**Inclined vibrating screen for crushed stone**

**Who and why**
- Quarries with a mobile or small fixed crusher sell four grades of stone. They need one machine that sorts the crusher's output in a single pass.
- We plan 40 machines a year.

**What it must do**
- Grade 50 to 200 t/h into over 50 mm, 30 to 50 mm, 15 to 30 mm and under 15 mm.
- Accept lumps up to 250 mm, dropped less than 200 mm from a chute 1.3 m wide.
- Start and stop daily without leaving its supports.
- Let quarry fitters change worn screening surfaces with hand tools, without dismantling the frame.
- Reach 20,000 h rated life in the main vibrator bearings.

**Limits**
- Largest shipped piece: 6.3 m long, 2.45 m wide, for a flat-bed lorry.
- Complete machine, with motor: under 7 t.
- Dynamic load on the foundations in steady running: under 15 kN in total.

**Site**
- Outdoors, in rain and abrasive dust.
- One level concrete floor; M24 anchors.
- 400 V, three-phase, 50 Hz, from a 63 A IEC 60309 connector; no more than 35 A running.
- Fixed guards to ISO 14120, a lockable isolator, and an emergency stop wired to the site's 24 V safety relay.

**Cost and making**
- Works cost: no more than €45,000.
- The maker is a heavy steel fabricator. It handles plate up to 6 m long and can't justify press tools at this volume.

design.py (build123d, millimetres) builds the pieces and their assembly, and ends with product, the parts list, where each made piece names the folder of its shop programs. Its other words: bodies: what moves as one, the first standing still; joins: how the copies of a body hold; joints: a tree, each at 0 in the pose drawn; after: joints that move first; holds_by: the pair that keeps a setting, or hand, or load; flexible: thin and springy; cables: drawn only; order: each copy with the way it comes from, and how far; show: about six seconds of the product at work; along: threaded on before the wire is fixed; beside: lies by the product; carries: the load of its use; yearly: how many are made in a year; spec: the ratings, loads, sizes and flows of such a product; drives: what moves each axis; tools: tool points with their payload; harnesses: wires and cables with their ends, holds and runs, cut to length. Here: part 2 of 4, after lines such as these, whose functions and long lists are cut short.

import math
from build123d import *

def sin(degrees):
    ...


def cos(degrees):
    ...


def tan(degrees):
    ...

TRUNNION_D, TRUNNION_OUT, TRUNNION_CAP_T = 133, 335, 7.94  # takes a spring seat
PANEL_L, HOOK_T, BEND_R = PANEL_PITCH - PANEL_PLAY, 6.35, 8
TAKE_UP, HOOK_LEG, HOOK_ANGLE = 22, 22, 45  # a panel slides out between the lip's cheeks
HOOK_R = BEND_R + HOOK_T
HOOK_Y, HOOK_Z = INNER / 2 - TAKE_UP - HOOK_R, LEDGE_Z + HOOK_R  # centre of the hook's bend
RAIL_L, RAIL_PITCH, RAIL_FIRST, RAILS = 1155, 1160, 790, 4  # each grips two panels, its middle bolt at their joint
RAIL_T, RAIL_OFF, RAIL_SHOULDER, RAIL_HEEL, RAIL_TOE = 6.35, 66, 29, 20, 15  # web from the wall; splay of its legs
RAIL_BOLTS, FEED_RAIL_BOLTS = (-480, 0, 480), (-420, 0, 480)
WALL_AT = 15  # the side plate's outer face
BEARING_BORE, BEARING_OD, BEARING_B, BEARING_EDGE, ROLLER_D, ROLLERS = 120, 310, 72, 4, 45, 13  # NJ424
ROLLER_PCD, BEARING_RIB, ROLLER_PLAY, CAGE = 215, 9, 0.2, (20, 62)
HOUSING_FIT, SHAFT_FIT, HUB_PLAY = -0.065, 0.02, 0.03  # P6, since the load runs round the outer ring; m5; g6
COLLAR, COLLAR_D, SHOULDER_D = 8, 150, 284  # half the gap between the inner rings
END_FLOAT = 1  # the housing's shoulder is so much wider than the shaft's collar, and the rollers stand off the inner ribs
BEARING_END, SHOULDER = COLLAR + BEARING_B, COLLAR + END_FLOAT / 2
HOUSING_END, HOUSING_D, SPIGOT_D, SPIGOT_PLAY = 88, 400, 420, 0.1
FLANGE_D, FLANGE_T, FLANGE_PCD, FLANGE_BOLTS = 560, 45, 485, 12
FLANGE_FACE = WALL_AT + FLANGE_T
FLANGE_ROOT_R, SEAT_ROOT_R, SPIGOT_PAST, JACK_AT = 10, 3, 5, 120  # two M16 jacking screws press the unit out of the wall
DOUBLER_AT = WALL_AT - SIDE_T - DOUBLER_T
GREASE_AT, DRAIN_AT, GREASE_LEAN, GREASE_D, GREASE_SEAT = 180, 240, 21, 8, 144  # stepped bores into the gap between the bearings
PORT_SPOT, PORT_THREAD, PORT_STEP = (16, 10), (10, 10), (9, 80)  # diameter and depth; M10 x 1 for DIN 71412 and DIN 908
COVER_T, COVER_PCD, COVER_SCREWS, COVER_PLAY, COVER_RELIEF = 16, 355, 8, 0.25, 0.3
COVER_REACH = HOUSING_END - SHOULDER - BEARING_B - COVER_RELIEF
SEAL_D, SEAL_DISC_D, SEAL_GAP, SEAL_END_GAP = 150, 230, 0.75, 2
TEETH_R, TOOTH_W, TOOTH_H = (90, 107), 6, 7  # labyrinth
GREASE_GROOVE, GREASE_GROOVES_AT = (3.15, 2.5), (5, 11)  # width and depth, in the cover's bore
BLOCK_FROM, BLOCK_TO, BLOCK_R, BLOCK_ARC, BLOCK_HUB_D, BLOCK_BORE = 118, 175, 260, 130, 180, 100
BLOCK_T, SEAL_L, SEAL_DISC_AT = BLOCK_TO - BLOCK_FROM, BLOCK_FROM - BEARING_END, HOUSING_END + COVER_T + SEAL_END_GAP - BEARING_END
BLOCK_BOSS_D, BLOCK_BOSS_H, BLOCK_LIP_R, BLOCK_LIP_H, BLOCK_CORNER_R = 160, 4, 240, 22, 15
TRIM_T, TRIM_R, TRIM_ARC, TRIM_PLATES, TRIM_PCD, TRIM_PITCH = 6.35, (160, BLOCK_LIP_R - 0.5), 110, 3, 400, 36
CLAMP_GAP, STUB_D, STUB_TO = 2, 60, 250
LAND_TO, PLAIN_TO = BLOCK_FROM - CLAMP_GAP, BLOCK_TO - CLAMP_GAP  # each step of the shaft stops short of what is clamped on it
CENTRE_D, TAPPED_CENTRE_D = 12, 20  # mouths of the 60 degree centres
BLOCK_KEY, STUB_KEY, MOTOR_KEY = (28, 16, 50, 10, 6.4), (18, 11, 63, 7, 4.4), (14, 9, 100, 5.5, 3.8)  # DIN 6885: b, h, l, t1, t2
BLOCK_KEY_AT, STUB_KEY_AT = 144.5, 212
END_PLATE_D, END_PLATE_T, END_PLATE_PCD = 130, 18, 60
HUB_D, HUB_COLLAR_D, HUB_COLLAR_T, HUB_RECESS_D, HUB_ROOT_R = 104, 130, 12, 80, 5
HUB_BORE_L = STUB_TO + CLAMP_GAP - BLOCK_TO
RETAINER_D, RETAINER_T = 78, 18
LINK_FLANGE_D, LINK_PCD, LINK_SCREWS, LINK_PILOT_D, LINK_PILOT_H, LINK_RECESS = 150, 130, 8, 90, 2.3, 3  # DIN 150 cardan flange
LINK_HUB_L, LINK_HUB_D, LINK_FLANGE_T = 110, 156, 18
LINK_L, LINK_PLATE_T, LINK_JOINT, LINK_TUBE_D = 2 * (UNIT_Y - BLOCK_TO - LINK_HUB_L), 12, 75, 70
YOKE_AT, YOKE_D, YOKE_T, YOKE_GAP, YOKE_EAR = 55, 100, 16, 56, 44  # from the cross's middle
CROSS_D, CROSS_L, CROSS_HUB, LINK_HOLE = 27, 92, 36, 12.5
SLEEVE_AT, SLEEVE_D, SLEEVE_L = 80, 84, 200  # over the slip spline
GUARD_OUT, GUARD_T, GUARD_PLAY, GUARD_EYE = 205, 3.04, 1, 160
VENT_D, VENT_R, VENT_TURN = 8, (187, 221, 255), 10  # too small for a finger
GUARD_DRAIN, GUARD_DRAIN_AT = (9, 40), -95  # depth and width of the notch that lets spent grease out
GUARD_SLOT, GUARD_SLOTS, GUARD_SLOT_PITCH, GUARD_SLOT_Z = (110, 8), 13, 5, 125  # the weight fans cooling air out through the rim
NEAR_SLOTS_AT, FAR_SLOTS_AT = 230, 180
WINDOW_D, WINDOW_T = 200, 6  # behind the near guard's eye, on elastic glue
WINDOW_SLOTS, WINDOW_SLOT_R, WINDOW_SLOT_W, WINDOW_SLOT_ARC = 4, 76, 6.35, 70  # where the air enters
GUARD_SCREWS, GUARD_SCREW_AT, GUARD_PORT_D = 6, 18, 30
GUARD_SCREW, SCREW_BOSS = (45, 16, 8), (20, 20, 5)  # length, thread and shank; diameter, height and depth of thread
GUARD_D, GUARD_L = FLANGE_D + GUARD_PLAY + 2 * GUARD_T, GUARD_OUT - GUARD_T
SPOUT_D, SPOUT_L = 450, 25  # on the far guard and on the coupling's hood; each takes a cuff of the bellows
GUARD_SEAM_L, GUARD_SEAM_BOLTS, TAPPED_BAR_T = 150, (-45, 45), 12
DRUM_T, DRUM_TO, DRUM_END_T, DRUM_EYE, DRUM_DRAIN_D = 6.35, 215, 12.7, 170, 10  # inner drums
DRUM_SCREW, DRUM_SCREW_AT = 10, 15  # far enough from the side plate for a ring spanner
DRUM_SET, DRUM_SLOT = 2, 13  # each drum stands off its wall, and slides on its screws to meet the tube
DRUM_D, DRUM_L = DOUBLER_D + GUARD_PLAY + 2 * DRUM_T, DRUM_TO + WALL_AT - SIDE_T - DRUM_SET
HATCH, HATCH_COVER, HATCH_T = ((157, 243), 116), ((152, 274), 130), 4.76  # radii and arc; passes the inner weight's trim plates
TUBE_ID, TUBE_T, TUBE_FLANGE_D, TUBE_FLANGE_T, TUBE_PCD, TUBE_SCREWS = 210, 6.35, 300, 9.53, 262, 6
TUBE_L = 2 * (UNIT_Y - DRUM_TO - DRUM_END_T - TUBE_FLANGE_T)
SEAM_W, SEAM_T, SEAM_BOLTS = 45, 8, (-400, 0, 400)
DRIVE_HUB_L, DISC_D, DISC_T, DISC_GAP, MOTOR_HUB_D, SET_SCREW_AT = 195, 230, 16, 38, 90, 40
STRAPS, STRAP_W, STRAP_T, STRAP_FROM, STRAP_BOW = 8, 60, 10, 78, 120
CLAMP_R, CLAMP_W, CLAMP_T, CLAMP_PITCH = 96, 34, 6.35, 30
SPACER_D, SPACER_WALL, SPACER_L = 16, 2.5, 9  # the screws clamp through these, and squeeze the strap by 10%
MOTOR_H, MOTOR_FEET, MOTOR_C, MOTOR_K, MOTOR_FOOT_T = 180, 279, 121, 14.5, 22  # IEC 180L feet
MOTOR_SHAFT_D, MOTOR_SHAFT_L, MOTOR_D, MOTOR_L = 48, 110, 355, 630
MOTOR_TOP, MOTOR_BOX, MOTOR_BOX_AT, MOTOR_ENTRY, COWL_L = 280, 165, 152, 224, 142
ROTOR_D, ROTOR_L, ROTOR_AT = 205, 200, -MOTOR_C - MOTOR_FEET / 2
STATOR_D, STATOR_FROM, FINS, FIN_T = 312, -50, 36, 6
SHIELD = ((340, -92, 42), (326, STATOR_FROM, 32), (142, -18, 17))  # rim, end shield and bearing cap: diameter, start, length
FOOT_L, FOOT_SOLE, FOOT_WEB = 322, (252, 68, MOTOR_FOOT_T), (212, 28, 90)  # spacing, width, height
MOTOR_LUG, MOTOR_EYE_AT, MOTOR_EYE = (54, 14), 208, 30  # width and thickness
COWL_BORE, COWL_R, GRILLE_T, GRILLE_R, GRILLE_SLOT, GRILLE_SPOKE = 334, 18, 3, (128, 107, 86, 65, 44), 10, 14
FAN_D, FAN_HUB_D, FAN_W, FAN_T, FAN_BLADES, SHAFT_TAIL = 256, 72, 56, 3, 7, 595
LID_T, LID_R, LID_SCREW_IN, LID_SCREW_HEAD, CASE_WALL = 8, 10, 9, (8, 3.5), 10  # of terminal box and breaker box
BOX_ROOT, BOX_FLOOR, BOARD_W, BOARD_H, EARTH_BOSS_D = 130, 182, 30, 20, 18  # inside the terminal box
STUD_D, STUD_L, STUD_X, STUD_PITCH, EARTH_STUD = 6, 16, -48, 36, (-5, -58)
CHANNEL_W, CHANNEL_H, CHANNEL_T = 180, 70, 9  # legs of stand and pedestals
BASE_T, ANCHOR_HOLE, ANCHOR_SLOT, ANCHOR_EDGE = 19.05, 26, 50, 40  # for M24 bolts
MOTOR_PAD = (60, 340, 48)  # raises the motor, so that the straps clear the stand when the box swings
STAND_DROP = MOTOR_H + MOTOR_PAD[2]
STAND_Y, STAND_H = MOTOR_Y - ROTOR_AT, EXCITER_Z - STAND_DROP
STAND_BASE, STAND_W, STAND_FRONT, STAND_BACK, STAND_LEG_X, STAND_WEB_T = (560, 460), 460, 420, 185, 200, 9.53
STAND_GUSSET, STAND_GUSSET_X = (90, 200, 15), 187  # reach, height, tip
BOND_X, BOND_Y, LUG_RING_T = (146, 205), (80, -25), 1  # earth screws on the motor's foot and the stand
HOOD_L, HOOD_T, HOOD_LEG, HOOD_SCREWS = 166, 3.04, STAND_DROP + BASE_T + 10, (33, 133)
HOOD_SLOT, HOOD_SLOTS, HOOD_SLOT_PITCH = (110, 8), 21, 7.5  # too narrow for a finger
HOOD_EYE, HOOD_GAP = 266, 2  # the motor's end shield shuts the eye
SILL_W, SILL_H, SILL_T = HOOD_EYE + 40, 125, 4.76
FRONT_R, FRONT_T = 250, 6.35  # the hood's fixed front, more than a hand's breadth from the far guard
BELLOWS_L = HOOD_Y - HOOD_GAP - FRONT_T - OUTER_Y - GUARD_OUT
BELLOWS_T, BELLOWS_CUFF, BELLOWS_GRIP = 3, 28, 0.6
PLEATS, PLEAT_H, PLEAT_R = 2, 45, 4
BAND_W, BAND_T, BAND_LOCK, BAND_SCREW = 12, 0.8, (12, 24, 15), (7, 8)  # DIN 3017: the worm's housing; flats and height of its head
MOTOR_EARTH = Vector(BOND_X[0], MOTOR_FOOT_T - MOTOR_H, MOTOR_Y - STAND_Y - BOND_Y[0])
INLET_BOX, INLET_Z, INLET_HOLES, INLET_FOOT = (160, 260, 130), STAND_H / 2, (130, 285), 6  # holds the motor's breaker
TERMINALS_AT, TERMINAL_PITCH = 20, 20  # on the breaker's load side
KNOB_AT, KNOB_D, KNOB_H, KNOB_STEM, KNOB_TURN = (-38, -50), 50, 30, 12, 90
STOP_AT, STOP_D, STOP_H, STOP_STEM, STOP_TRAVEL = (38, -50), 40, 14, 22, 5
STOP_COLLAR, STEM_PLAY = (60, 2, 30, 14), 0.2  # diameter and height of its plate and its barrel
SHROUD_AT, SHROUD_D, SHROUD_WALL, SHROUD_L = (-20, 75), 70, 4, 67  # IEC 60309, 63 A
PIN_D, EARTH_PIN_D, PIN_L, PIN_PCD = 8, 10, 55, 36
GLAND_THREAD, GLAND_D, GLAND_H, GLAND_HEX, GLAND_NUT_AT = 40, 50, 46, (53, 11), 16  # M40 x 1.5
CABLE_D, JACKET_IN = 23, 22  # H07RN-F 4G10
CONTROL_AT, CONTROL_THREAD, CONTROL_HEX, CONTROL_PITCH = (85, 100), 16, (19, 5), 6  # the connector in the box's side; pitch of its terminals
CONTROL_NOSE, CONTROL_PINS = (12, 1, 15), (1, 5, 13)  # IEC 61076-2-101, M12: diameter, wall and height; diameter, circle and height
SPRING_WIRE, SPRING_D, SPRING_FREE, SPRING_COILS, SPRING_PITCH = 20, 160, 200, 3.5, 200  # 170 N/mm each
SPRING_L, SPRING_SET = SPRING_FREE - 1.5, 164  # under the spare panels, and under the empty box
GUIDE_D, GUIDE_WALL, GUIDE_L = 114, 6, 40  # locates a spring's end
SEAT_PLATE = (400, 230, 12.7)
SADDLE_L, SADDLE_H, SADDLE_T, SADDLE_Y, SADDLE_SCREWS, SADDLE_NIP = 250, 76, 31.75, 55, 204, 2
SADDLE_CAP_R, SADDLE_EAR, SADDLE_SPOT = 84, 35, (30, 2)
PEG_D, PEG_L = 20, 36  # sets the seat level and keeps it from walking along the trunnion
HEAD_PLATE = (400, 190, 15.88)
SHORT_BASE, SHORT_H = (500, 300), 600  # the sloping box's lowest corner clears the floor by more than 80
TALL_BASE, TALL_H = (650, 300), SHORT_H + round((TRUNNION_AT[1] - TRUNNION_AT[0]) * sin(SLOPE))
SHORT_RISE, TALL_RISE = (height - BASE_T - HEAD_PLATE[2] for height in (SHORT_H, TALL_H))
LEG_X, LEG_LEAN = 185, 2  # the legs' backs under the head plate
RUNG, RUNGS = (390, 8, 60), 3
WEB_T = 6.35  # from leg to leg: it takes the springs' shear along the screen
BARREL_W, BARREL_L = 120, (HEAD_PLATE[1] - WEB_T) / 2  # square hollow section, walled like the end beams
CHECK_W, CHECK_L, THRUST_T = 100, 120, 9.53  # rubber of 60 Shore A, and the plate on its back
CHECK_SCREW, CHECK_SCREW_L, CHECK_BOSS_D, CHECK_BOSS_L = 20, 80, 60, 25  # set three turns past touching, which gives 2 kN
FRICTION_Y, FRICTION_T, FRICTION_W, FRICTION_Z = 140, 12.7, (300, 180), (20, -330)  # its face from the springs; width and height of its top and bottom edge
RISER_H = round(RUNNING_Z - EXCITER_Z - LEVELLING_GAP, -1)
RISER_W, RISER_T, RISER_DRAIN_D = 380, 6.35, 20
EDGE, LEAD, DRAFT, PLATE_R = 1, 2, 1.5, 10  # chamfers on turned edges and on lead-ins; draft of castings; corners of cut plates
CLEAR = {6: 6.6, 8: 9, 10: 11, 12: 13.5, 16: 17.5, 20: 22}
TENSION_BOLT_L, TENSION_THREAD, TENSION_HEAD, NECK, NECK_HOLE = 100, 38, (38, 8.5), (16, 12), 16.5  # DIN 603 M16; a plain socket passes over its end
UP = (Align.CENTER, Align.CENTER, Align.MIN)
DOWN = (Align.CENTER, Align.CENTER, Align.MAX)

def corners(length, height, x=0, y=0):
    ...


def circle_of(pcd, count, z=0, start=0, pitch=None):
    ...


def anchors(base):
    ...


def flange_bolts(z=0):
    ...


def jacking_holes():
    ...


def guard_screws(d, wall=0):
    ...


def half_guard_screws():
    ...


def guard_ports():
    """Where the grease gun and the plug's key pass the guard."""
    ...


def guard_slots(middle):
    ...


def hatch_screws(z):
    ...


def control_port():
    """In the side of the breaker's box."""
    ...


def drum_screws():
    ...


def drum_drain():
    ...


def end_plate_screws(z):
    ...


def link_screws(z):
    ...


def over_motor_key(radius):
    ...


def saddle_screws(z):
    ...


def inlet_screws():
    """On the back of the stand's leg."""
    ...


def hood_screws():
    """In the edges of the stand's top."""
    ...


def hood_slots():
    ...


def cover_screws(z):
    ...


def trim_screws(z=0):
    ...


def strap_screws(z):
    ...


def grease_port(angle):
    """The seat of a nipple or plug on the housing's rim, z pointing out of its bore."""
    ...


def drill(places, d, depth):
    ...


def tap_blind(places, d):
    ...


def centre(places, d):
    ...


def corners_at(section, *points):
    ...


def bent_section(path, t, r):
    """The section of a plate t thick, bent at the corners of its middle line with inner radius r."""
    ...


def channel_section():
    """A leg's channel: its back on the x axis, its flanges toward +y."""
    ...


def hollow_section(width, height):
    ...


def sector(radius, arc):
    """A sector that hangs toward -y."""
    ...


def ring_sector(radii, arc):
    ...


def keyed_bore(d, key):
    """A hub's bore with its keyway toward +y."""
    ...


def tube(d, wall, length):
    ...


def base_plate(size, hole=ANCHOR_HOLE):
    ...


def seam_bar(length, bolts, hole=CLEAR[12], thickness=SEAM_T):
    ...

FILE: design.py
def rail_path():
    """From the heel on the side plate (y = 0) to the toe in the panel's hook."""
    heel, hook = RAIL_T / 2 * sin(RAIL_HEEL), TAKE_UP + HOOK_R
    toe = math.sqrt(BEND_R**2 - RAIL_T**2 / 4)
    return [(heel, RAIL_SHOULDER + (RAIL_OFF - heel) * tan(RAIL_HEEL)), (RAIL_OFF, RAIL_SHOULDER),
            (RAIL_OFF, HOOK_Z + (RAIL_OFF - hook) * tan(RAIL_TOE)), (hook - toe * cos(RAIL_TOE), HOOK_Z - toe * sin(RAIL_TOE))]


def rail(bolts):
    """Its square holes keep the bolts from turning, so that the panels are tensioned from outside the box."""
    with BuildPart() as part:
        extrude(Plane.YZ * bent_section(rail_path(), RAIL_T, BEND_R), amount=RAIL_L / 2, both=True)
        with BuildSketch(Plane.XZ.offset(-RAIL_OFF)):
            with Locations(*[(x, 0) for x in bolts]):
                Rectangle(NECK_HOLE, NECK_HOLE)
        extrude(amount=RAIL_T, both=True, mode=Mode.SUBTRACT)
    return part.part


def make_tension_rail():
    return rail(RAIL_BOLTS)


def make_near_feed_rail():
    return rail(FEED_RAIL_BOLTS)


def make_far_feed_rail():
    near = make_near_feed_rail()
    with BuildPart() as part:
        mirror(near, about=Plane.YZ)
    return part.part


# ---------------------------------------------------------------- exciter
def make_bearing_housing():
    """Cast and turned all over; its two bearing seats are ground."""
    bore, spigot, rim = (BEARING_OD + HOUSING_FIT) / 2, (SPIGOT_D - SPIGOT_PLAY) / 2, (FLANGE_D / 2, FLANGE_FACE)
    inside = [(bore, HOUSING_END), (bore, SHOULDER), (SHOULDER_D / 2, SHOULDER)]
    with BuildPart() as part:
        with BuildSketch(Plane.XZ) as section:
            Polygon((HOUSING_D / 2, -HOUSING_END), (spigot, DOUBLER_AT - SPIGOT_PAST), (spigot, WALL_AT), (FLANGE_D / 2, WALL_AT), rim,
                    (SPIGOT_D / 2, FLANGE_FACE), (HOUSING_D / 2, HOUSING_END), *inside, *[(r, -z) for r, z in inside[::-1]], align=None)
            fillet(corners_at(section, (SPIGOT_D / 2, FLANGE_FACE)), FLANGE_ROOT_R)
            fillet(corners_at(section, (bore, SHOULDER), (bore, -SHOULDER)), SEAT_ROOT_R)
            chamfer(corners_at(section, rim, (bore, HOUSING_END), (bore, -HOUSING_END)), LEAD)
        revolve(axis=Axis.Z)
        drill(flange_bolts(FLANGE_FACE), CLEAR[20], FLANGE_T)
        drill(jacking_holes(), 16, FLANGE_T)  # tapped M16
        tap_blind([end * place for end in (Rot(), Rot(0, 180, 0)) for place in cover_screws(HOUSING_END)], 12)
        tap_blind(guard_screws(FLANGE_D, WALL_AT), 10)  # an eye bolt in the top one lifts the bare housing
        ports = [grease_port(GREASE_AT), grease_port(DRAIN_AT)]
        drill([port * Pos(0, 0, PORT_SPOT[1]) for port in ports], *PORT_SPOT)
        drill(ports, *PORT_THREAD)
        drill(ports, *PORT_STEP)
        drill(ports, GREASE_D, GREASE_SEAT + GREASE_D)
    return part.part


def make_bearing_cover():
    """z = 0 bears on the housing; the spigot stops just short of the outer ring, and keeps it from creeping out."""
    bore, spigot, reach = SEAL_D / 2 + SEAL_GAP, (BEARING_OD - COVER_PLAY) / 2, -COVER_REACH
    with BuildPart() as part:
        with BuildSketch(Plane.XZ) as section:
            Polygon((bore, 0), (SHOULDER_D / 2, 0), (SHOULDER_D / 2, reach), (spigot, reach), (spigot, 0),
                    (HOUSING_D / 2, 0), (HOUSING_D / 2, COVER_T), (bore, COVER_T), align=None)
            chamfer(corners_at(section, (spigot, reach), (HOUSING_D / 2, COVER_T), (bore, COVER_T)), EDGE)
            fillet(corners_at(section, (SHOULDER_D / 2, 0)), SEAT_ROOT_R)
            with Locations(*[(r, COVER_T) for r in TEETH_R]):
                Rectangle(TOOTH_W + 2 * SEAL_GAP, 2 * TOOTH_H, mode=Mode.SUBTRACT)
            with Locations(*[(bore, z) for z in GREASE_GROOVES_AT]):
                Rectangle(2 * GREASE_GROOVE[1], GREASE_GROOVE[0], mode=Mode.SUBTRACT)
        revolve(axis=Axis.Z)
        drill(cover_screws(COVER_T), CLEAR[12], COVER_T)
    return part.part


def make_labyrinth_ring():
    """z = 0 bears on the inner ring; the eccentric block bears on its back."""
    bore, hub, rim = BEARING_BORE / 2, SEAL_D / 2, SEAL_DISC_D / 2
    with BuildPart() as part:
        with BuildSketch(Plane.XZ) as section:
            Polygon((bore, 0), (hub, 0), (hub, SEAL_DISC_AT), (rim, SEAL_DISC_AT), (rim, SEAL_L), (bore, SEAL_L), align=None)
            chamfer(corners_at(section, (bore, 0), (hub, 0), (rim, SEAL_L), (bore, SEAL_L)), EDGE)
            with Locations(*[(r, SEAL_DISC_AT) for r in TEETH_R]):
                Rectangle(TOOTH_W, TOOTH_H, align=(Align.CENTER, Align.MAX))
        revolve(axis=Axis.Z)
    return part.part


def exciter_shaft(stubs):
    """Of quenched and tempered bar. stubs: the ends, -1 inward and 1 outward, that carry a coupling hub."""
    seat, land, block, stub = (BEARING_BORE + SHAFT_FIT) / 2, (BEARING_BORE - 2 * HUB_PLAY) / 2, (BLOCK_BORE - HUB_PLAY) / 2, (STUB_D - HUB_PLAY) / 2
    plain = [(COLLAR_D / 2, COLLAR), (seat, COLLAR), (seat, BEARING_END - EDGE), (land, BEARING_END), (land, LAND_TO), (block, LAND_TO), (block, PLAIN_TO)]
    longer = [*plain, (stub, PLAIN_TO), (stub, STUB_TO)]
    inner, outer = (longer if end in stubs else plain for end in (-1, 1))
    with BuildPart() as part:
        with BuildSketch(Plane.XZ) as section:
            Polygon((0, -inner[-1][1]), *[(r, -z) for r, z in inner[::-1]], *outer, (0, outer[-1][1]), align=None)
            for end in (-1, 1):
                chamfer(corners_at(section, (COLLAR_D / 2, end * COLLAR)), EDGE)
                fillet(corners_at(section, (seat, end * COLLAR)), SEAT_ROOT_R)
                for radius, root, tip in [(block, LAND_TO, PLAIN_TO), (stub, PLAIN_TO, STUB_TO)][:2 if end in stubs else 1]:
                    fillet(corners_at(section, (radius, end * root)), SEAT_ROOT_R)
                    chamfer(corners_at(section, (radius, end * tip)), LEAD)
                chamfer(corners_at(section, (land, end * LAND_TO)), LEAD)
        revolve(axis=Axis.Z)
        for d, key, at, ends in ((BLOCK_BORE, BLOCK_KEY, BLOCK_KEY_AT, (-1, 1)), (STUB_D, STUB_KEY, STUB_KEY_AT, stubs)):
            with BuildSketch(Plane.ZX.offset(d / 2 - key[3])):
                with Locations(*[(end * at, 0) for end in ends]):
                    SlotOverall(key[2], key[0])
            extrude(amount=key[1], mode=Mode.SUBTRACT)
        tips = [Rot(0, 90 - 90 * end, 0) * Pos(0, 0, STUB_TO) for end in stubs]
        tap_blind(tips, 16)  # also takes an eye bolt
        centre(tips, TAPPED_CENTRE_D)
        if 1 not in stubs:
            tap_blind(end_plate_screws(PLAIN_TO), 12)
            centre([(0, 0, PLAIN_TO)], CENTRE_D)
    return part.part


def make_drive_shaft():
    return exciter_shaft((-1, 1))


def make_driven_shaft():
    return exciter_shaft((-1,))


def block_body():
    """Hub and fan up to the top of the lip, drafted from the parting on their back."""
    with BuildPart() as part:
        with BuildSketch(Plane.XY.offset(BLOCK_BOSS_H)) as fan:
            add(sector(BLOCK_R, BLOCK_ARC))
            Circle(BLOCK_HUB_D / 2)
            fillet(fan.vertices().filter_by(lambda corner: corner.Y < -1), BLOCK_CORNER_R)
        extrude(amount=BLOCK_T + BLOCK_LIP_H - BLOCK_BOSS_H, taper=DRAFT)
    return part.part


def make_eccentric_block():
    """z = 0 is the boss that bears on the labyrinth ring; the lip would catch a trim plate that came loose."""
    with BuildPart() as part:
        add(block_body())
        Cone(BLOCK_BOSS_D / 2, BLOCK_BOSS_D / 2 + BLOCK_BOSS_H, BLOCK_BOSS_H, align=UP)
        drill([(0, 0, BLOCK_T + BLOCK_LIP_H)], 2 * BLOCK_LIP_R, BLOCK_LIP_H)
        Cone(BLOCK_BORE / 2 + LEAD, BLOCK_BORE / 2, LEAD, align=UP, mode=Mode.SUBTRACT)
        extrude(keyed_bore(BLOCK_BORE, BLOCK_KEY), amount=BLOCK_T, mode=Mode.SUBTRACT)
        drill(trim_screws(BLOCK_T), 16, BLOCK_T)  # tapped M16; they also take an eye bolt
    return part.part


def make_trim_plate():
    with BuildPart() as part:
        extrude(ring_sector(TRIM_R, TRIM_ARC), amount=TRIM_T)
        drill(trim_screws(TRIM_T), CLEAR[16], TRIM_T)
    return part.part


def make_shaft_end_plate():
    with BuildPart() as part:
        Cylinder(END_PLATE_D / 2, END_PLATE_T, align=UP)
        chamfer(part.edges().filter_by(GeomType.CIRCLE), EDGE)
        drill(end_plate_screws(END_PLATE_T), CLEAR[12], END_PLATE_T)
    return part.part


def stub_hub(length, flange_d, flange_t):
    """A keyed hub whose collar, at z = 0, clamps the block, the labyrinth ring and the bearing."""
    collar, waist, rim, back = HUB_COLLAR_D / 2, HUB_D / 2, flange_d / 2, length - flange_t
    with BuildPart() as part:
        with BuildSketch(Plane.XZ) as section:
            Polygon((STUB_D / 2, 0), (collar, 0), (collar, HUB_COLLAR_T), (waist, HUB_COLLAR_T), (waist, back), (rim, back), (rim, length),
                    (HUB_RECESS_D / 2, length), (HUB_RECESS_D / 2, HUB_BORE_L), (STUB_D / 2, HUB_BORE_L), align=None)
            fillet(corners_at(section, (waist, HUB_COLLAR_T), (waist, back)), HUB_ROOT_R)
            chamfer(corners_at(section, (collar, 0), (rim, back), (rim, length)), EDGE)
            chamfer(corners_at(section, (STUB_D / 2, 0)), LEAD)
        revolve(axis=Axis.Z)
        extrude(keyed_bore(STUB_D, STUB_KEY), amount=HUB_BORE_L, mode=Mode.SUBTRACT)
    return part.part


def make_link_hub():
    """Companion flange for a DIN 150 cardan shaft."""
    with BuildPart() as part:
        add(stub_hub(LINK_HUB_L, LINK_HUB_D, LINK_FLANGE_T))
        with BuildSketch(Plane.XY.offset(LINK_HUB_L)):
            Circle((LINK_PILOT_D - HUB_PLAY) / 2)
            Circle(HUB_RECESS_D / 2, mode=Mode.SUBTRACT)
        extrude(amount=LINK_PILOT_H)
        chamfer(part.faces().sort_by(Axis.Z)[-1].outer_wire().edges(), EDGE / 2)
        drill(link_screws(LINK_HUB_L), 12, LINK_FLANGE_T)  # tapped M12
    return part.part


def make_hub_retainer():
    with BuildPart() as part:
        Cylinder(RETAINER_D / 2, RETAINER_T, align=UP)
        chamfer(part.edges().filter_by(GeomType.CIRCLE), EDGE)
        drill([(0, 0, RETAINER_T)], CLEAR[16], RETAINER_T)
    return part.part


# ---------------------------------------------------------------- guards
def guard_rim(screws, slots_at):
    """Slips over the housing's flange; z = 0 is the side plate's outer face."""
    with BuildPart() as part:
        add(tube(GUARD_D, GUARD_T, GUARD_L))
        drill(screws, CLEAR[10], 2 * GUARD_T)
        drill(guard_ports(), GUARD_PORT_D, 2 * GUARD_T)
        with BuildSketch(*guard_slots(slots_at)):
            SlotOverall(*GUARD_SLOT)
        extrude(amount=2 * GUARD_T, both=True, mode=Mode.SUBTRACT)
    return part.part


def guard_disc(vents):
    with BuildPart() as part:
        with BuildSketch():
            Circle(GUARD_D / 2)
            Circle(GUARD_EYE / 2, mode=Mode.SUBTRACT)
            for r in vents:
                with PolarLocations(r, 4, VENT_TURN):
                    Circle(VENT_D / 2, mode=Mode.SUBTRACT)
        extrude(amount=GUARD_T)
    return part.part


def make_guard_drum():
    return guard_rim(guard_screws(GUARD_D), NEAR_SLOTS_AT)


def make_guard_face():
    with BuildPart() as part:
        add(guard_disc(VENT_R))
        with PolarLocations(GUARD_D / 2, 1, GUARD_DRAIN_AT):
            Box(*GUARD_DRAIN, GUARD_T, align=(Align.MAX, Align.CENTER, Align.MIN), mode=Mode.SUBTRACT)
    return part.part


def make_guard_window():
    with BuildPart() as part:
        Cylinder(WINDOW_D / 2, WINDOW_T, align=DOWN)
        with BuildSketch():
            with BuildLine(mode=Mode.PRIVATE):
                middle = CenterArc((0, 0), WINDOW_SLOT_R, 0, WINDOW_SLOT_ARC)
            with PolarLocations(0, WINDOW_SLOTS):
                SlotArc(middle, WINDOW_SLOT_W)
        extrude(amount=-WINDOW_T, mode=Mode.SUBTRACT)
    return part.part


def guard_half(whole):
    """The far guard is two like halves, which come off sideways while the motor stays coupled."""
    with BuildPart() as part:
        add(whole)
        split(bisect_by=Plane.YZ, keep=Keep.BOTTOM)
    return part.part


def make_split_guard_shell():
    return guard_half(guard_rim(half_guard_screws(), FAR_SLOTS_AT))


def make_split_guard_face():
    """Its spout stands in place of the middle ring of vents."""
    return guard_half(guard_disc(VENT_R[::2]))


def make_guard_spout():
    return guard_half(tube(SPOUT_D, GUARD_T, SPOUT_L))


def make_guard_seam_bar():
    return seam_bar(GUARD_SEAM_L, GUARD_SEAM_BOLTS, CLEAR[10])


def make_tapped_seam_bar():
    return seam_bar(GUARD_SEAM_L, GUARD_SEAM_BOLTS, 10, TAPPED_BAR_T)  # tapped M10


def make_screw_boss():
    """z = 0 is welded on a guard; the short thread at its top keeps an undone screw in the bore below."""
    d, height, threaded = SCREW_BOSS
    with BuildPart() as part:
        Cylinder(d / 2, height, align=UP)
        drill([(0, 0, height)], 10, height)  # tapped M10
        drill([(0, 0, height - threaded)], CLEAR[10], height - threaded)
    return part.part


def make_inner_drum():
    """Its end at z = 0 slips over the doubler."""
    with BuildPart() as part:
        add(tube(DRUM_D, DRUM_T, DRUM_L))
        with BuildSketch(*drum_screws()):
            SlotOverall(DRUM_SLOT, CLEAR[DRUM_SCREW])
        extrude(amount=2 * DRUM_T, both=True, mode=Mode.SUBTRACT)
        drill(drum_drain(), DRUM_DRAIN_D, 2 * DRUM_T)
    return part.part


def make_inner_drum_end():
    with BuildPart() as part:
        with BuildSketch():
            Circle(DRUM_D / 2)
            Circle(DRUM_EYE / 2, mode=Mode.SUBTRACT)
            with PolarLocations(TUBE_PCD / 2, TUBE_SCREWS):  # tapped M12
                Circle(12 / 2, mode=Mode.SUBTRACT)
        extrude(amount=DRUM_END_T)
        extrude(ring_sector(*HATCH), amount=DRUM_END_T, mode=Mode.SUBTRACT)
        drill(hatch_screws(DRUM_END_T), 10, DRUM_END_T)  # tapped M10
    return part.part


def make_hatch_cover():
    with BuildPart() as part:
        extrude(ring_sector(*HATCH_COVER), amount=HATCH_T)
        drill(hatch_screws(HATCH_T), CLEAR[10], HATCH_T)
    return part.part


def make_tube_shell():
    """Half of the tube round the cardan shaft; it is split so that the shaft comes out sideways."""
    with BuildPart() as part:
        with BuildSketch():
            Circle(TUBE_ID / 2 + TUBE_T)
            Circle(TUBE_ID / 2, mode=Mode.SUBTRACT)
            split(bisect_by=Plane.YZ)
        extrude(amount=TUBE_L)
    return part.part


def make_tube_flange():
    with BuildPart() as part:
        with BuildSketch():
            Circle(TUBE_FLANGE_D / 2)
            Circle(TUBE_ID / 2, mode=Mode.SUBTRACT)
            with PolarLocations(TUBE_PCD / 2, TUBE_SCREWS):
                Circle(CLEAR[12] / 2, mode=Mode.SUBTRACT)
            split(bisect_by=Plane.YZ)
        extrude(amount=TUBE_FLANGE_T / 2, both=True)
    return part.part


def make_tube_seam_bar():
    return seam_bar(TUBE_L, SEAM_BOLTS)


# ---------------------------------------------------------------- coupling and motor stand
def make_drive_hub():
    with BuildPart() as part:
        add(stub_hub(DRIVE_HUB_L, DISC_D, DISC_T))
        drill(strap_screws(DRIVE_HUB_L), 10, DISC_T)  # tapped M10
    return part.part


def make_motor_hub():
    """Takes the IEC 180 shaft, 48 x 110 with a key of 14; z = 0 is the shaft's shoulder."""
    bore, hub, rim, back = MOTOR_SHAFT_D / 2, MOTOR_HUB_D / 2, DISC_D / 2, MOTOR_SHAFT_L - DISC_T
    with BuildPart() as part:
        with BuildSketch(Plane.XZ) as section:
            Polygon((bore, 0), (hub, 0), (hub, back), (rim, back), (rim, MOTOR_SHAFT_L), (bore, MOTOR_SHAFT_L), align=None)
            fillet(corners_at(section, (hub, back)), HUB_ROOT_R)
            chamfer(corners_at(section, (hub, 0), (rim, back), (rim, MOTOR_SHAFT_L)), EDGE)
            chamfer(corners_at(section, (bore, 0)), LEAD)
        revolve(axis=Axis.Z)
        extrude(keyed_bore(MOTOR_SHAFT_D, MOTOR_KEY), amount=MOTOR_SHAFT_L, mode=Mode.SUBTRACT)
        drill(strap_screws(MOTOR_SHAFT_L), 10, DISC_T)  # tapped M10
        drill([over_motor_key(hub)], 10, hub)  # tapped M10 for the set screw
    return part.part


def make_coupling_strap():
    """Plied belting, bowed outward along x from one disc to the other."""
    inner = DISC_GAP / 2 + DISC_T
    with BuildPart() as part:
        with BuildSketch(Plane.XZ):
            with Locations((STRAP_BOW, 0)):
                Circle(inner + STRAP_T)
                Rectangle(STRAP_BOW, 2 * (inner + STRAP_T), align=(Align.MAX, Align.CENTER))
                Circle(inner, mode=Mode.SUBTRACT)
                Rectangle(STRAP_BOW, 2 * inner, align=(Align.MAX, Align.CENTER), mode=Mode.SUBTRACT)
            split(bisect_by=Plane.YZ.offset(STRAP_FROM))
        extrude(amount=STRAP_W / 2, both=True)
        drill(strap_screws(inner + STRAP_T)[:2], SPACER_D, 2 * (inner + STRAP_T))
    return part.part


def make_strap_spacer():
    return tube(SPACER_D, SPACER_WALL, SPACER_L)


def make_strap_clamp():
    with BuildPart() as part:
        with BuildSketch():
            RectangleRounded(CLAMP_W, STRAP_W, 5)
            with GridLocations(0, CLAMP_PITCH, 1, 2):
                Circle(CLEAR[10] / 2, mode=Mode.SUBTRACT)
        extrude(amount=CLAMP_T)
    return part.part


def arch(radius, leg):
    """A half round about the origin on straight sides that reach down by leg."""
    with BuildSketch() as outline:
        with BuildLine():
            crown = CenterArc((0, 0), radius, 0, 180)
            Polyline(crown @ 1, (-radius, -leg), (radius, -leg), crown @ 0)
        make_face()
    return outline.sketch


def make_coupling_hood():
    """About the motor's axis, y up; its legs are screwed to the edges of the stand's top."""
    with BuildPart() as part:
        with BuildSketch():
            add(arch(STAND_W / 2 + HOOD_T, HOOD_LEG))
            add(arch(STAND_W / 2, HOOD_LEG), mode=Mode.SUBTRACT)
        extrude(amount=HOOD_L)
        with BuildSketch(*hood_slots()):
            SlotOverall(*HOOD_SLOT)
        extrude(amount=2 * HOOD_T, both=True, mode=Mode.SUBTRACT)
        drill([Pos(STAND_W / 2 + HOOD_T, -STAND_DROP - BASE_T / 2, z) * Rot(0, 90, 0) for z in HOOD_SCREWS], CLEAR[10], STAND_W + 2 * HOOD_T)
    return part.part


def make_hood_end():
    """Slotted, so that the hood drops over the motor's shaft."""
    with BuildPart() as part:
        with BuildSketch():
            add(arch(STAND_W / 2 + HOOD_T, STAND_DROP - HOOD_GAP))
            add(arch(HOOD_EYE / 2, STAND_DROP), mode=Mode.SUBTRACT)
        extrude(amount=HOOD_T)
    return part.part


def make_hood_sill():
    """Stands on the stand's top and shuts the slot of the hood's end."""
    with BuildPart() as part:
        with BuildSketch() as plate:
            with Locations((0, -STAND_DROP)):
                Rectangle(SILL_W, SILL_H, align=(Align.CENTER, Align.MIN))
            Circle(HOOD_EYE / 2, mode=Mode.SUBTRACT)
            fillet(plate.vertices().group_by(Axis.Y)[-1], SILL_T)
        extrude(amount=SILL_T)
    return part.part


def make_hood_front():
    """Welded to the front edge of the stand's top, so that the hood lifts off while the bellows stays on."""
    with BuildPart() as part:
        with BuildSketch() as plate:
            add(arch(FRONT_R, STAND_DROP + BASE_T))
            fillet(plate.vertices().group_by(Axis.Y)[0], PLATE_R)
            Circle(SPOUT_D / 2 - HOOD_T, mode=Mode.SUBTRACT)
        extrude(amount=FRONT_T)
    return part.part


def make_hood_collar():
    return tube(SPOUT_D, HOOD_T, SPOUT_L)


def make_stand_base():
    """Slotted, so that the motor can be shifted onto the exciter's axis; the riser's foot is the same plate."""
    with BuildPart() as part:
        with BuildSketch():
            RectangleRounded(*STAND_BASE, PLATE_R)
            with Locations(*anchors(STAND_BASE)):
                SlotOverall(ANCHOR_SLOT, ANCHOR_HOLE, mode=Mode.SUBTRACT)
        extrude(amount=BASE_T)
    return part.part


def make_stand_leg():
    with BuildPart() as part:
        extrude(channel_section(), amount=STAND_H - 2 * BASE_T)
    return part.part


def make_stand_inlet_leg():
    with BuildPart() as part:
        add(make_stand_leg())
        drill(inlet_screws(), 6, CHANNEL_T)  # tapped M6
    return part.part


def make_stand_web():
    with BuildPart() as part:
        Box(2 * (STAND_LEG_X - CHANNEL_T), STAND_WEB_T, STAND_H - 2 * BASE_T, align=UP)
    return part.part


def make_stand_gusset():
    reach, height, tip = STAND_GUSSET
    with BuildPart() as part:
        with BuildSketch(Plane.YZ):
            Polygon((0, 0), (0, -height), (tip, -height), (reach, -tip), (reach, 0), align=None)
        extrude(amount=STAND_WEB_T / 2, both=True)
    return part.part


def make_stand_top():
    """IEC 180L base; the origin is on its upper face, amid the four foot holes."""
    with BuildPart() as part:
        with Locations((0, STAND_BACK)):
            Box(STAND_W, STAND_FRONT + STAND_BACK, BASE_T, align=(Align.CENTER, Align.MAX, Align.MAX))
        drill(corners(MOTOR_FEET, MOTOR_FEET), MOTOR_K, BASE_T)
        drill([(BOND_X[1], BOND_Y[1], 0)], 6, BASE_T)  # tapped M6
        tap_blind(hood_screws(), 10)
    return part.part


def make_motor_pad():
    """Faced and drilled once the stand is welded."""
    with BuildPart() as part:
        Box(*MOTOR_PAD, align=UP)
        drill(circle_of(MOTOR_FEET, 2, MOTOR_PAD[2], 90), MOTOR_K, MOTOR_PAD[2])
    return part.part


def make_riser_wall():
    """Four of them, each butted on the next, make a box column; the notch vents and drains it."""
    with BuildPart() as part:
        with BuildSketch(Plane.XZ):
            Rectangle(RISER_W - RISER_T, RISER_H - 2 * BASE_T, align=(Align.CENTER, Align.MIN))
            Circle(RISER_DRAIN_D / 2, mode=Mode.SUBTRACT)
        extrude(amount=RISER_T)
    return part.part


def make_riser_head():
    return base_plate(STAND_BASE, 24)  # tapped M24 for the levelling screws, or for eye bolts


# ---------------------------------------------------------------- suspension
def make_spring():
    return tube(SPRING_D, SPRING_WIRE, SPRING_L)


def make_spring_guide():
    return tube(GUIDE_D, GUIDE_WALL, GUIDE_L)


def make_seat_plate():
    """Reaches on toward the box as far as the friction plate."""
    length, width, thickness = SEAT_PLATE
    with BuildPart() as part:
        with BuildSketch():
            with Locations((0, -FRICTION_Y)):
                RectangleRounded(length, width, PLATE_R, align=(Align.CENTER, Align.MIN))
            Circle(PEG_D / 2, mode=Mode.SUBTRACT)
        extrude(amount=thickness)
    return part.part


def make_friction_plate():
    """Its face, on y = 0, is left bare for the check's block."""
    edge = [(width / 2, z) for width, z in zip(FRICTION_W, FRICTION_Z)]
    with BuildPart() as part:
        with BuildSketch(Plane.XZ) as plate:
            Polygon(*edge[::-1], *[(-x, z) for x, z in edge], align=None)
            fillet(plate.vertices().group_by(Axis.Y)[0], PLATE_R)
        extrude(amount=FRICTION_T)
    return part.part


def make_seat_peg():
    with BuildPart() as part:
        Cylinder(PEG_D / 2, PEG_L, align=UP)
    return part.part


def make_seat_saddle():
    """Saddle and cap each stop SADDLE_NIP short of the trunnion's axis, so that the screws squeeze it."""
    with BuildPart() as part:
        with BuildSketch(Plane.XZ):
            Rectangle(SADDLE_L, SADDLE_H, align=(Align.CENTER, Align.MIN))
            with Locations((0, SADDLE_H + SADDLE_NIP)):
                Circle(TRUNNION_D / 2, mode=Mode.SUBTRACT)
        extrude(amount=SADDLE_T / 2, both=True)
        tap_blind(saddle_screws(SADDLE_H), 16)
    return part.part


def make_seat_cap():
    with BuildPart() as part:
        with BuildSketch(Plane.XZ):
            Rectangle(SADDLE_L, SADDLE_EAR, align=(Align.CENTER, Align.MIN))
            with Locations((0, -SADDLE_NIP)):
                Circle(SADDLE_CAP_R)
                Circle(TRUNNION_D / 2, mode=Mode.SUBTRACT)
            split(bisect_by=Plane.ZX)
        extrude(amount=SADDLE_T / 2, both=True)
        drill(saddle_screws(SADDLE_EAR), CLEAR[16], SADDLE_EAR)
        drill(saddle_screws(SADDLE_EAR), *SADDLE_SPOT)
    return part.part


def make_pedestal_head():
    with BuildPart() as part:
        with BuildSketch():
            RectangleRounded(*HEAD_PLATE[:2], PLATE_R)
        extrude(amount=HEAD_PLATE[2])
    return part.part


def make_short_pedestal_base():
    return base_plate(SHORT_BASE)


def make_short_pedestal_leg():
    with BuildPart() as part:
        extrude(channel_section(), amount=SHORT_RISE)
    return part.part


def make_tall_pedestal_base():
    return base_plate(TALL_BASE)

def make_tall_pedestal_leg():
    """Hangs along -z from the top of its back; both ends are mitred for the lean."""
    head = Plane.XY.rotated((LEG_LEAN, 0, 0))
    with BuildPart() as part:
        extrude(channel_section(), amount=TALL_H, both=True)
        split(bisect_by=head, keep=Keep.BOTTOM)
        split(bisect_by=head.offset(-TALL_RISE), keep=Keep.TOP)
    return part.part


def make_pedestal_rung():
    with BuildPart() as part:
        Box(*RUNG)
    return part.part


def pedestal_web(rise, lean):
    """Hangs from the underside of the head; the check's screw passes through it."""
    top = LEG_X - CHANNEL_T / cos(lean)
    bottom = top + rise * tan(lean)
    with BuildPart() as part:
        with BuildSketch(Plane.XZ):
            Polygon((-bottom, -rise), (bottom, -rise), (top, 0), (-top, 0), align=None)
            with Locations((0, -BARREL_W / 2)):
                Circle(CLEAR[CHECK_SCREW] / 2, mode=Mode.SUBTRACT)
        extrude(amount=WEB_T / 2, both=True)
    return part.part


def make_short_pedestal_web():
    return pedestal_web(SHORT_RISE, 0)


def make_tall_pedestal_web():
    return pedestal_web(TALL_RISE, LEG_LEAN)


def make_check_barrel():
    with BuildPart() as part:
        extrude(hollow_section(BARREL_W, BARREL_W), amount=BARREL_L)
    return part.part


def make_check_boss():
    with BuildPart() as part:
        Cylinder(CHECK_BOSS_D / 2, CHECK_BOSS_L, align=UP)
        drill([(0, 0, CHECK_BOSS_L)], CHECK_SCREW, CHECK_BOSS_L)  # tapped M20
    return part.part


def make_thrust_plate():
    with BuildPart() as part:
        with BuildSketch():
            RectangleRounded(CHECK_W, CHECK_W, PLATE_R)
        extrude(amount=THRUST_T)
    return part.part


def make_check_block():
    with BuildPart() as part:
        with BuildSketch():
            RectangleRounded(CHECK_W, CHECK_W, PLATE_R)
        extrude(amount=CHECK_L)
    return part.part


# ---------------------------------------------------------------- bought parts
def make_bearing_outer_ring():
    """Its two ribs guide the rollers."""
    raceway = (ROLLER_PCD + ROLLER_D + ROLLER_PLAY) / 2
    with BuildPart() as ring:
        Cylinder(BEARING_OD / 2, BEARING_B, align=UP)
        chamfer(ring.edges().filter_by(GeomType.CIRCLE), BEARING_EDGE)
        with Locations((0, 0, BEARING_B / 2)):
            Cylinder(raceway - BEARING_RIB, BEARING_B, mode=Mode.SUBTRACT)
            Cylinder(raceway, ROLLER_D + ROLLER_PLAY, mode=Mode.SUBTRACT)
    return ring.part


def make_bearing_inner_ring():
    """With rollers and cage. Its one rib lies at z = 0, against the shaft's collar, so that a pair locates the shaft both ways."""
    bore, raceway, rib = BEARING_BORE / 2, (ROLLER_PCD - ROLLER_D) / 2 + ROLLER_PLAY, (BEARING_B - ROLLER_D) / 2
    track = (BEARING_B + END_FLOAT) / 2  # where the outer ring leads the rollers
    with BuildPart() as ring:
        with BuildSketch(Plane.XZ) as section:
            Polygon((bore, 0), (raceway + BEARING_RIB, 0), (raceway + BEARING_RIB, rib), (raceway, rib), (raceway, BEARING_B), (bore, BEARING_B), align=None)
            chamfer(corners_at(section, (bore, 0), (bore, BEARING_B)), BEARING_EDGE)
            with Locations((ROLLER_PCD / 2, track)):
                Rectangle(*CAGE)
        revolve(axis=Axis.Z)
        with Locations(*circle_of(ROLLER_PCD, ROLLERS, track, 90 / ROLLERS)):
            Cylinder(ROLLER_D / 2, ROLLER_D)
    return ring.part


def make_cardan_shaft():
    """Two universal joints and a slip spline, about its middle."""
    half, cross = LINK_L / 2, LINK_L / 2 - LINK_JOINT
    with BuildPart() as part:
        Cylinder(LINK_TUBE_D / 2, cross - YOKE_AT, align=UP)
        with Locations((0, 0, half)):
            Cylinder(LINK_FLANGE_D / 2, LINK_PLATE_T, align=DOWN)
        with Locations((0, 0, cross)):
            Box(CROSS_HUB, CROSS_HUB, CROSS_HUB)
        for plane, way in ((Plane.XZ, 1), (Plane.YZ, -1)):  # each yoke, and the arm of the cross that it holds
            with Locations((0, 0, cross + way * YOKE_AT)):
                Cylinder(YOKE_D / 2, YOKE_T)
            with BuildSketch(plane.offset(YOKE_GAP / 2), plane.offset(-YOKE_GAP / 2 - YOKE_T)):
                with Locations((0, cross)):
                    Circle(YOKE_EAR / 2)
                with Locations((0, cross + way * YOKE_AT / 2)):
                    Rectangle(YOKE_EAR, YOKE_AT)
            extrude(amount=YOKE_T)
            with BuildSketch(plane):
                with Locations((0, cross)):
                    Circle(CROSS_D / 2)
            extrude(amount=CROSS_L / 2, both=True)
        drill(link_screws(half), LINK_HOLE, LINK_PLATE_T)
        drill([(0, 0, half)], LINK_PILOT_D, LINK_RECESS)
        mirror(about=Plane.XY)
        with Locations((0, 0, cross - SLEEVE_AT)):
            Cylinder(SLEEVE_D / 2, SLEEVE_L, align=DOWN)
    return part.part


def make_bellows():
    """Shuts the gap between the far guard, which shakes, and the hood, which stands still."""
    cuff, flank = (SPOUT_D - BELLOWS_GRIP + BELLOWS_T) / 2, (BELLOWS_L - 2 * BELLOWS_CUFF) / (2 * PLEATS)
    pleats = [(cuff + n % 2 * PLEAT_H, BELLOWS_CUFF + n * flank) for n in range(2 * PLEATS + 1)]
    with BuildPart() as part:
        revolve(Plane.XZ * bent_section([(cuff, 0), *pleats, (cuff, BELLOWS_L)], BELLOWS_T, PLEAT_R), axis=Axis.Z)  # it has one lapped seam
    return part.part


def make_band_clamp():
    """As drawn tight on a cuff, about its middle."""
    bore = SPOUT_D / 2 + BELLOWS_T - BELLOWS_GRIP
    worm = bore + (BAND_T + BAND_LOCK[0]) / 2
    with BuildPart() as part:
        Cylinder(bore + BAND_T, BAND_W)
        Cylinder(bore, BAND_W, mode=Mode.SUBTRACT)
        with Locations((worm, 0)):
            Box(*BAND_LOCK)
        with BuildSketch(Plane.ZX.offset(BAND_LOCK[1] / 2)):
            with Locations((0, worm)):
                RegularPolygon(BAND_SCREW[0] / 2, 6, major_radius=False)
        extrude(amount=BAND_SCREW[1])
    return part.part


def make_motor():
    """z along the shaft from its shoulder, y up."""
    floor = Plane(origin=(0, BOX_FLOOR, -MOTOR_BOX_AT), x_dir=(1, 0, 0), z_dir=(0, 1, 0))
    with BuildPart() as part:
        with BuildSketch(Plane.XY.offset(STATOR_FROM)):
            Circle(STATOR_D / 2)
            with PolarLocations(MOTOR_D / 2, FINS):
                Rectangle(MOTOR_D - STATOR_D, FIN_T, align=(Align.MAX, Align.CENTER))
        extrude(amount=COWL_L - MOTOR_L - STATOR_FROM)
        for d, start, length in SHIELD:
            with Locations((0, 0, start)):
                Cylinder(d / 2, length, align=UP)
        for spacing, width, height in (FOOT_SOLE, FOOT_WEB):
            with Locations((0, -MOTOR_H, ROTOR_AT)), GridLocations(spacing, 0, 2, 1):
                Box(width, height, FOOT_L, align=(Align.CENTER, Align.MIN, Align.CENTER))
        drill([Pos(x, -MOTOR_H, z) * Rot(90, 0, 0) for x, z in corners(MOTOR_FEET, MOTOR_FEET, 0, ROTOR_AT)], MOTOR_K, MOTOR_FOOT_T)
        drill([Pos(MOTOR_EARTH) * Rot(-90, 0, 0)], STUD_D, MOTOR_FOOT_T)
        with BuildSketch(floor.offset(BOX_ROOT - BOX_FLOOR)):  # terminal box
            RectangleRounded(MOTOR_BOX, MOTOR_BOX, LID_R)
        extrude(amount=MOTOR_TOP - LID_T - BOX_ROOT)
        with Locations(floor):
            Box(MOTOR_BOX - 2 * CASE_WALL, MOTOR_BOX - 2 * CASE_WALL, MOTOR_TOP, align=UP, mode=Mode.SUBTRACT)
            with Locations((STUD_X, 0)):
                Box(BOARD_W, 3 * STUD_PITCH, BOARD_H, align=UP)
                with GridLocations(0, STUD_PITCH, 1, 3):
                    Cylinder(STUD_D / 2, BOARD_H + STUD_L, align=UP)
            with Locations(EARTH_STUD):
                Cylinder(EARTH_BOSS_D / 2, BOARD_H, align=UP)
                Cylinder(STUD_D / 2, BOARD_H + STUD_L, align=UP)
        with BuildSketch(Plane.YZ):  # lifting eye
            with Locations((MOTOR_EYE_AT, -MOTOR_L / 2)):
                Circle(MOTOR_LUG[0] / 2)
                Rectangle(MOTOR_EYE_AT - BOX_ROOT, MOTOR_LUG[0], align=(Align.MAX, Align.CENTER))
                Circle(MOTOR_EYE / 2, mode=Mode.SUBTRACT)
        extrude(amount=MOTOR_LUG[1] / 2, both=True)
        drill([Pos(MOTOR_BOX / 2, MOTOR_ENTRY, -MOTOR_BOX_AT) * Rot(0, 90, 0)], GLAND_THREAD, CASE_WALL)
        drill([(0, 0, 0)], MOTOR_SHAFT_D + STEM_PLAY, MOTOR_L)
        with Locations((0, 0, ROTOR_AT)):
            Cylinder((ROTOR_D + EDGE) / 2, ROTOR_L + 2 * LEAD, mode=Mode.SUBTRACT)
    return part.part


def make_lid(width, height):
    with BuildPart() as part:
        with BuildSketch():
            RectangleRounded(width, height, LID_R)
        extrude(amount=LID_T)
        fillet(part.edges().group_by(Axis.Z)[-1], 3)
        with BuildSketch(Plane.XY.offset(LID_T)):  # the heads of its captive screws
            with GridLocations(width - 2 * LID_SCREW_IN, height - 2 * LID_SCREW_IN, 2, 2):
                RegularPolygon(LID_SCREW_HEAD[0] / 2, 6, major_radius=False)
        extrude(amount=LID_SCREW_HEAD[1])
    return part.part


def make_motor_cowl():
    with BuildPart() as part:
        Cylinder(MOTOR_D / 2, COWL_L, align=UP)
        fillet(part.edges().group_by(Axis.Z)[0], COWL_R)
        drill([(0, 0, COWL_L)], COWL_BORE, COWL_L - GRILLE_T)
        with BuildSketch():  # air grille
            for r in GRILLE_R:
                Circle(r + GRILLE_SLOT / 2)
                Circle(r - GRILLE_SLOT / 2, mode=Mode.SUBTRACT)
            with PolarLocations(0, 3):
                Rectangle(MOTOR_D, GRILLE_SPOKE, mode=Mode.SUBTRACT)
        extrude(amount=GRILLE_T, mode=Mode.SUBTRACT)
    return part.part


def make_motor_shaft():
    with BuildPart() as part:
        with Locations((0, 0, MOTOR_SHAFT_L)):
            Cylinder(MOTOR_SHAFT_D / 2, MOTOR_SHAFT_L + SHAFT_TAIL, align=DOWN)
        chamfer(part.edges().group_by(Axis.Z)[-1], LEAD)
        with BuildSketch(Plane.ZX.offset(MOTOR_SHAFT_D / 2 - MOTOR_KEY[3])):
            with Locations((MOTOR_SHAFT_L / 2, 0)):
                SlotOverall(MOTOR_KEY[2], MOTOR_KEY[0])
        extrude(amount=MOTOR_KEY[1])
        with Locations((0, 0, ROTOR_AT)):
            Cylinder(ROTOR_D / 2, ROTOR_L)
        with Locations((0, 0, COWL_L / 2 - MOTOR_L)):  # fan
            Cylinder(FAN_HUB_D / 2, FAN_W)
            with PolarLocations(FAN_D / 2, FAN_BLADES):
                Box((FAN_D - MOTOR_SHAFT_D) / 2, FAN_T, FAN_W, align=(Align.MAX, Align.CENTER, Align.CENTER))
    return part.part


def make_supply_inlet():
    """Its back is z = 0; the plug goes on from +x, the cable leaves toward +y."""
    width, height, depth = INLET_BOX
    mouth = Plane(origin=(width / 2, *SHROUD_AT), z_dir=(1, 0, 0))
    with BuildPart() as part:
        with BuildSketch():
            RectangleRounded(width, INLET_HOLES[1] + 2 * LID_R, LID_R)
            with Locations(*corners(*INLET_HOLES)):
                Circle(CLEAR[6] / 2, mode=Mode.SUBTRACT)
        extrude(amount=INLET_FOOT)
        with BuildSketch():
            RectangleRounded(width, height, LID_R)
        extrude(amount=depth - LID_T)
        with Locations((0, TERMINALS_AT, INLET_FOOT)):  # wiring room above the terminals
            Box(width - 2 * CASE_WALL, height / 2 - CASE_WALL - TERMINALS_AT, depth, align=(Align.CENTER, Align.MIN, Align.MIN), mode=Mode.SUBTRACT)
        with BuildSketch(mouth):
            Circle(SHROUD_D / 2)
            Circle(SHROUD_D / 2 - SHROUD_WALL, mode=Mode.SUBTRACT)
        extrude(amount=SHROUD_L)
        with BuildSketch(mouth):
            with PolarLocations(PIN_PCD / 2, 4):
                Circle(PIN_D / 2)
            with Locations((0, PIN_PCD / 2)):
                Circle(EARTH_PIN_D / 2)
        extrude(amount=PIN_L)
        drill([Pos(0, height / 2, depth / 2) * Rot(-90, 0, 0)], GLAND_THREAD, CASE_WALL)
        drill([control_port()], CONTROL_THREAD, CASE_WALL)
    return part.part


def make_control_connector():
    """z = 0 bears on the box's wall."""
    pin_d, pin_circle, pin_h = CONTROL_PINS
    with BuildPart() as part:
        with BuildSketch():
            RegularPolygon(CONTROL_HEX[0] / 2, 6, major_radius=False)
        extrude(amount=CONTROL_HEX[1])
        Cylinder(CONTROL_THREAD / 2, CASE_WALL, align=DOWN)
        add(tube(*CONTROL_NOSE))
        with PolarLocations(pin_circle / 2, 4, 45):
            Cylinder(pin_d / 2, pin_h, align=UP)
    return part.part


def make_inlet_lid():
    with BuildPart() as part:
        add(make_lid(*INLET_BOX[:2]))
        for at, stem in ((KNOB_AT, KNOB_STEM), (STOP_AT, STOP_STEM)):
            drill([(*at, LID_T)], stem + STEM_PLAY, LID_T)
    return part.part


def make_breaker_knob():
    """z = 0 is the lid's face; the hole takes a padlock."""
    with BuildPart() as part:
        Cylinder(KNOB_D / 2, LID_T, align=UP)
        with BuildSketch():
            SlotOverall(KNOB_D - 2 * EDGE, KNOB_STEM)
        extrude(amount=KNOB_H)
        fillet(part.edges().group_by(Axis.Z)[-1], 2)
        drill([Pos(KNOB_D / 4, KNOB_STEM / 2, (KNOB_H + LID_T) / 2) * Rot(-90, 0, 0)], 7, KNOB_STEM)
        Cylinder(KNOB_STEM / 2, LID_T, align=DOWN)
    return part.part


def make_stop_collar():
    plate_d, plate_t, barrel_d, barrel_h = STOP_COLLAR
    with BuildPart() as part:
        Cylinder(plate_d / 2, plate_t, align=UP)
        Cylinder(barrel_d / 2, barrel_h, align=UP)
        drill([(0, 0, barrel_h)], STOP_STEM + STEM_PLAY, barrel_h)
    return part.part


def make_stop_button():
    """z = 0 is the underside of its head."""
    with BuildPart() as part:
        Cylinder(STOP_D / 2, STOP_H, align=UP)
        fillet(part.edges().group_by(Axis.Z)[-1], STOP_H / 2)
        Cylinder(STOP_STEM / 2, STOP_COLLAR[3] + LID_T - EDGE, align=DOWN)
    return part.part


def make_cable_gland():
    with BuildPart() as part:
        Cylinder(GLAND_D / 2, GLAND_H, align=UP)
        fillet(part.edges().group_by(Axis.Z)[-1], 6)
        with BuildSketch(Plane.XY, Plane.XY.offset(GLAND_NUT_AT)):
            RegularPolygon(GLAND_HEX[0] / 2, 6, major_radius=False)
        extrude(amount=GLAND_HEX[1])
        Cylinder(GLAND_THREAD / 2, CASE_WALL, align=DOWN)
        drill([(0, 0, GLAND_H)], CABLE_D, GLAND_H + CASE_WALL)
    return part.part
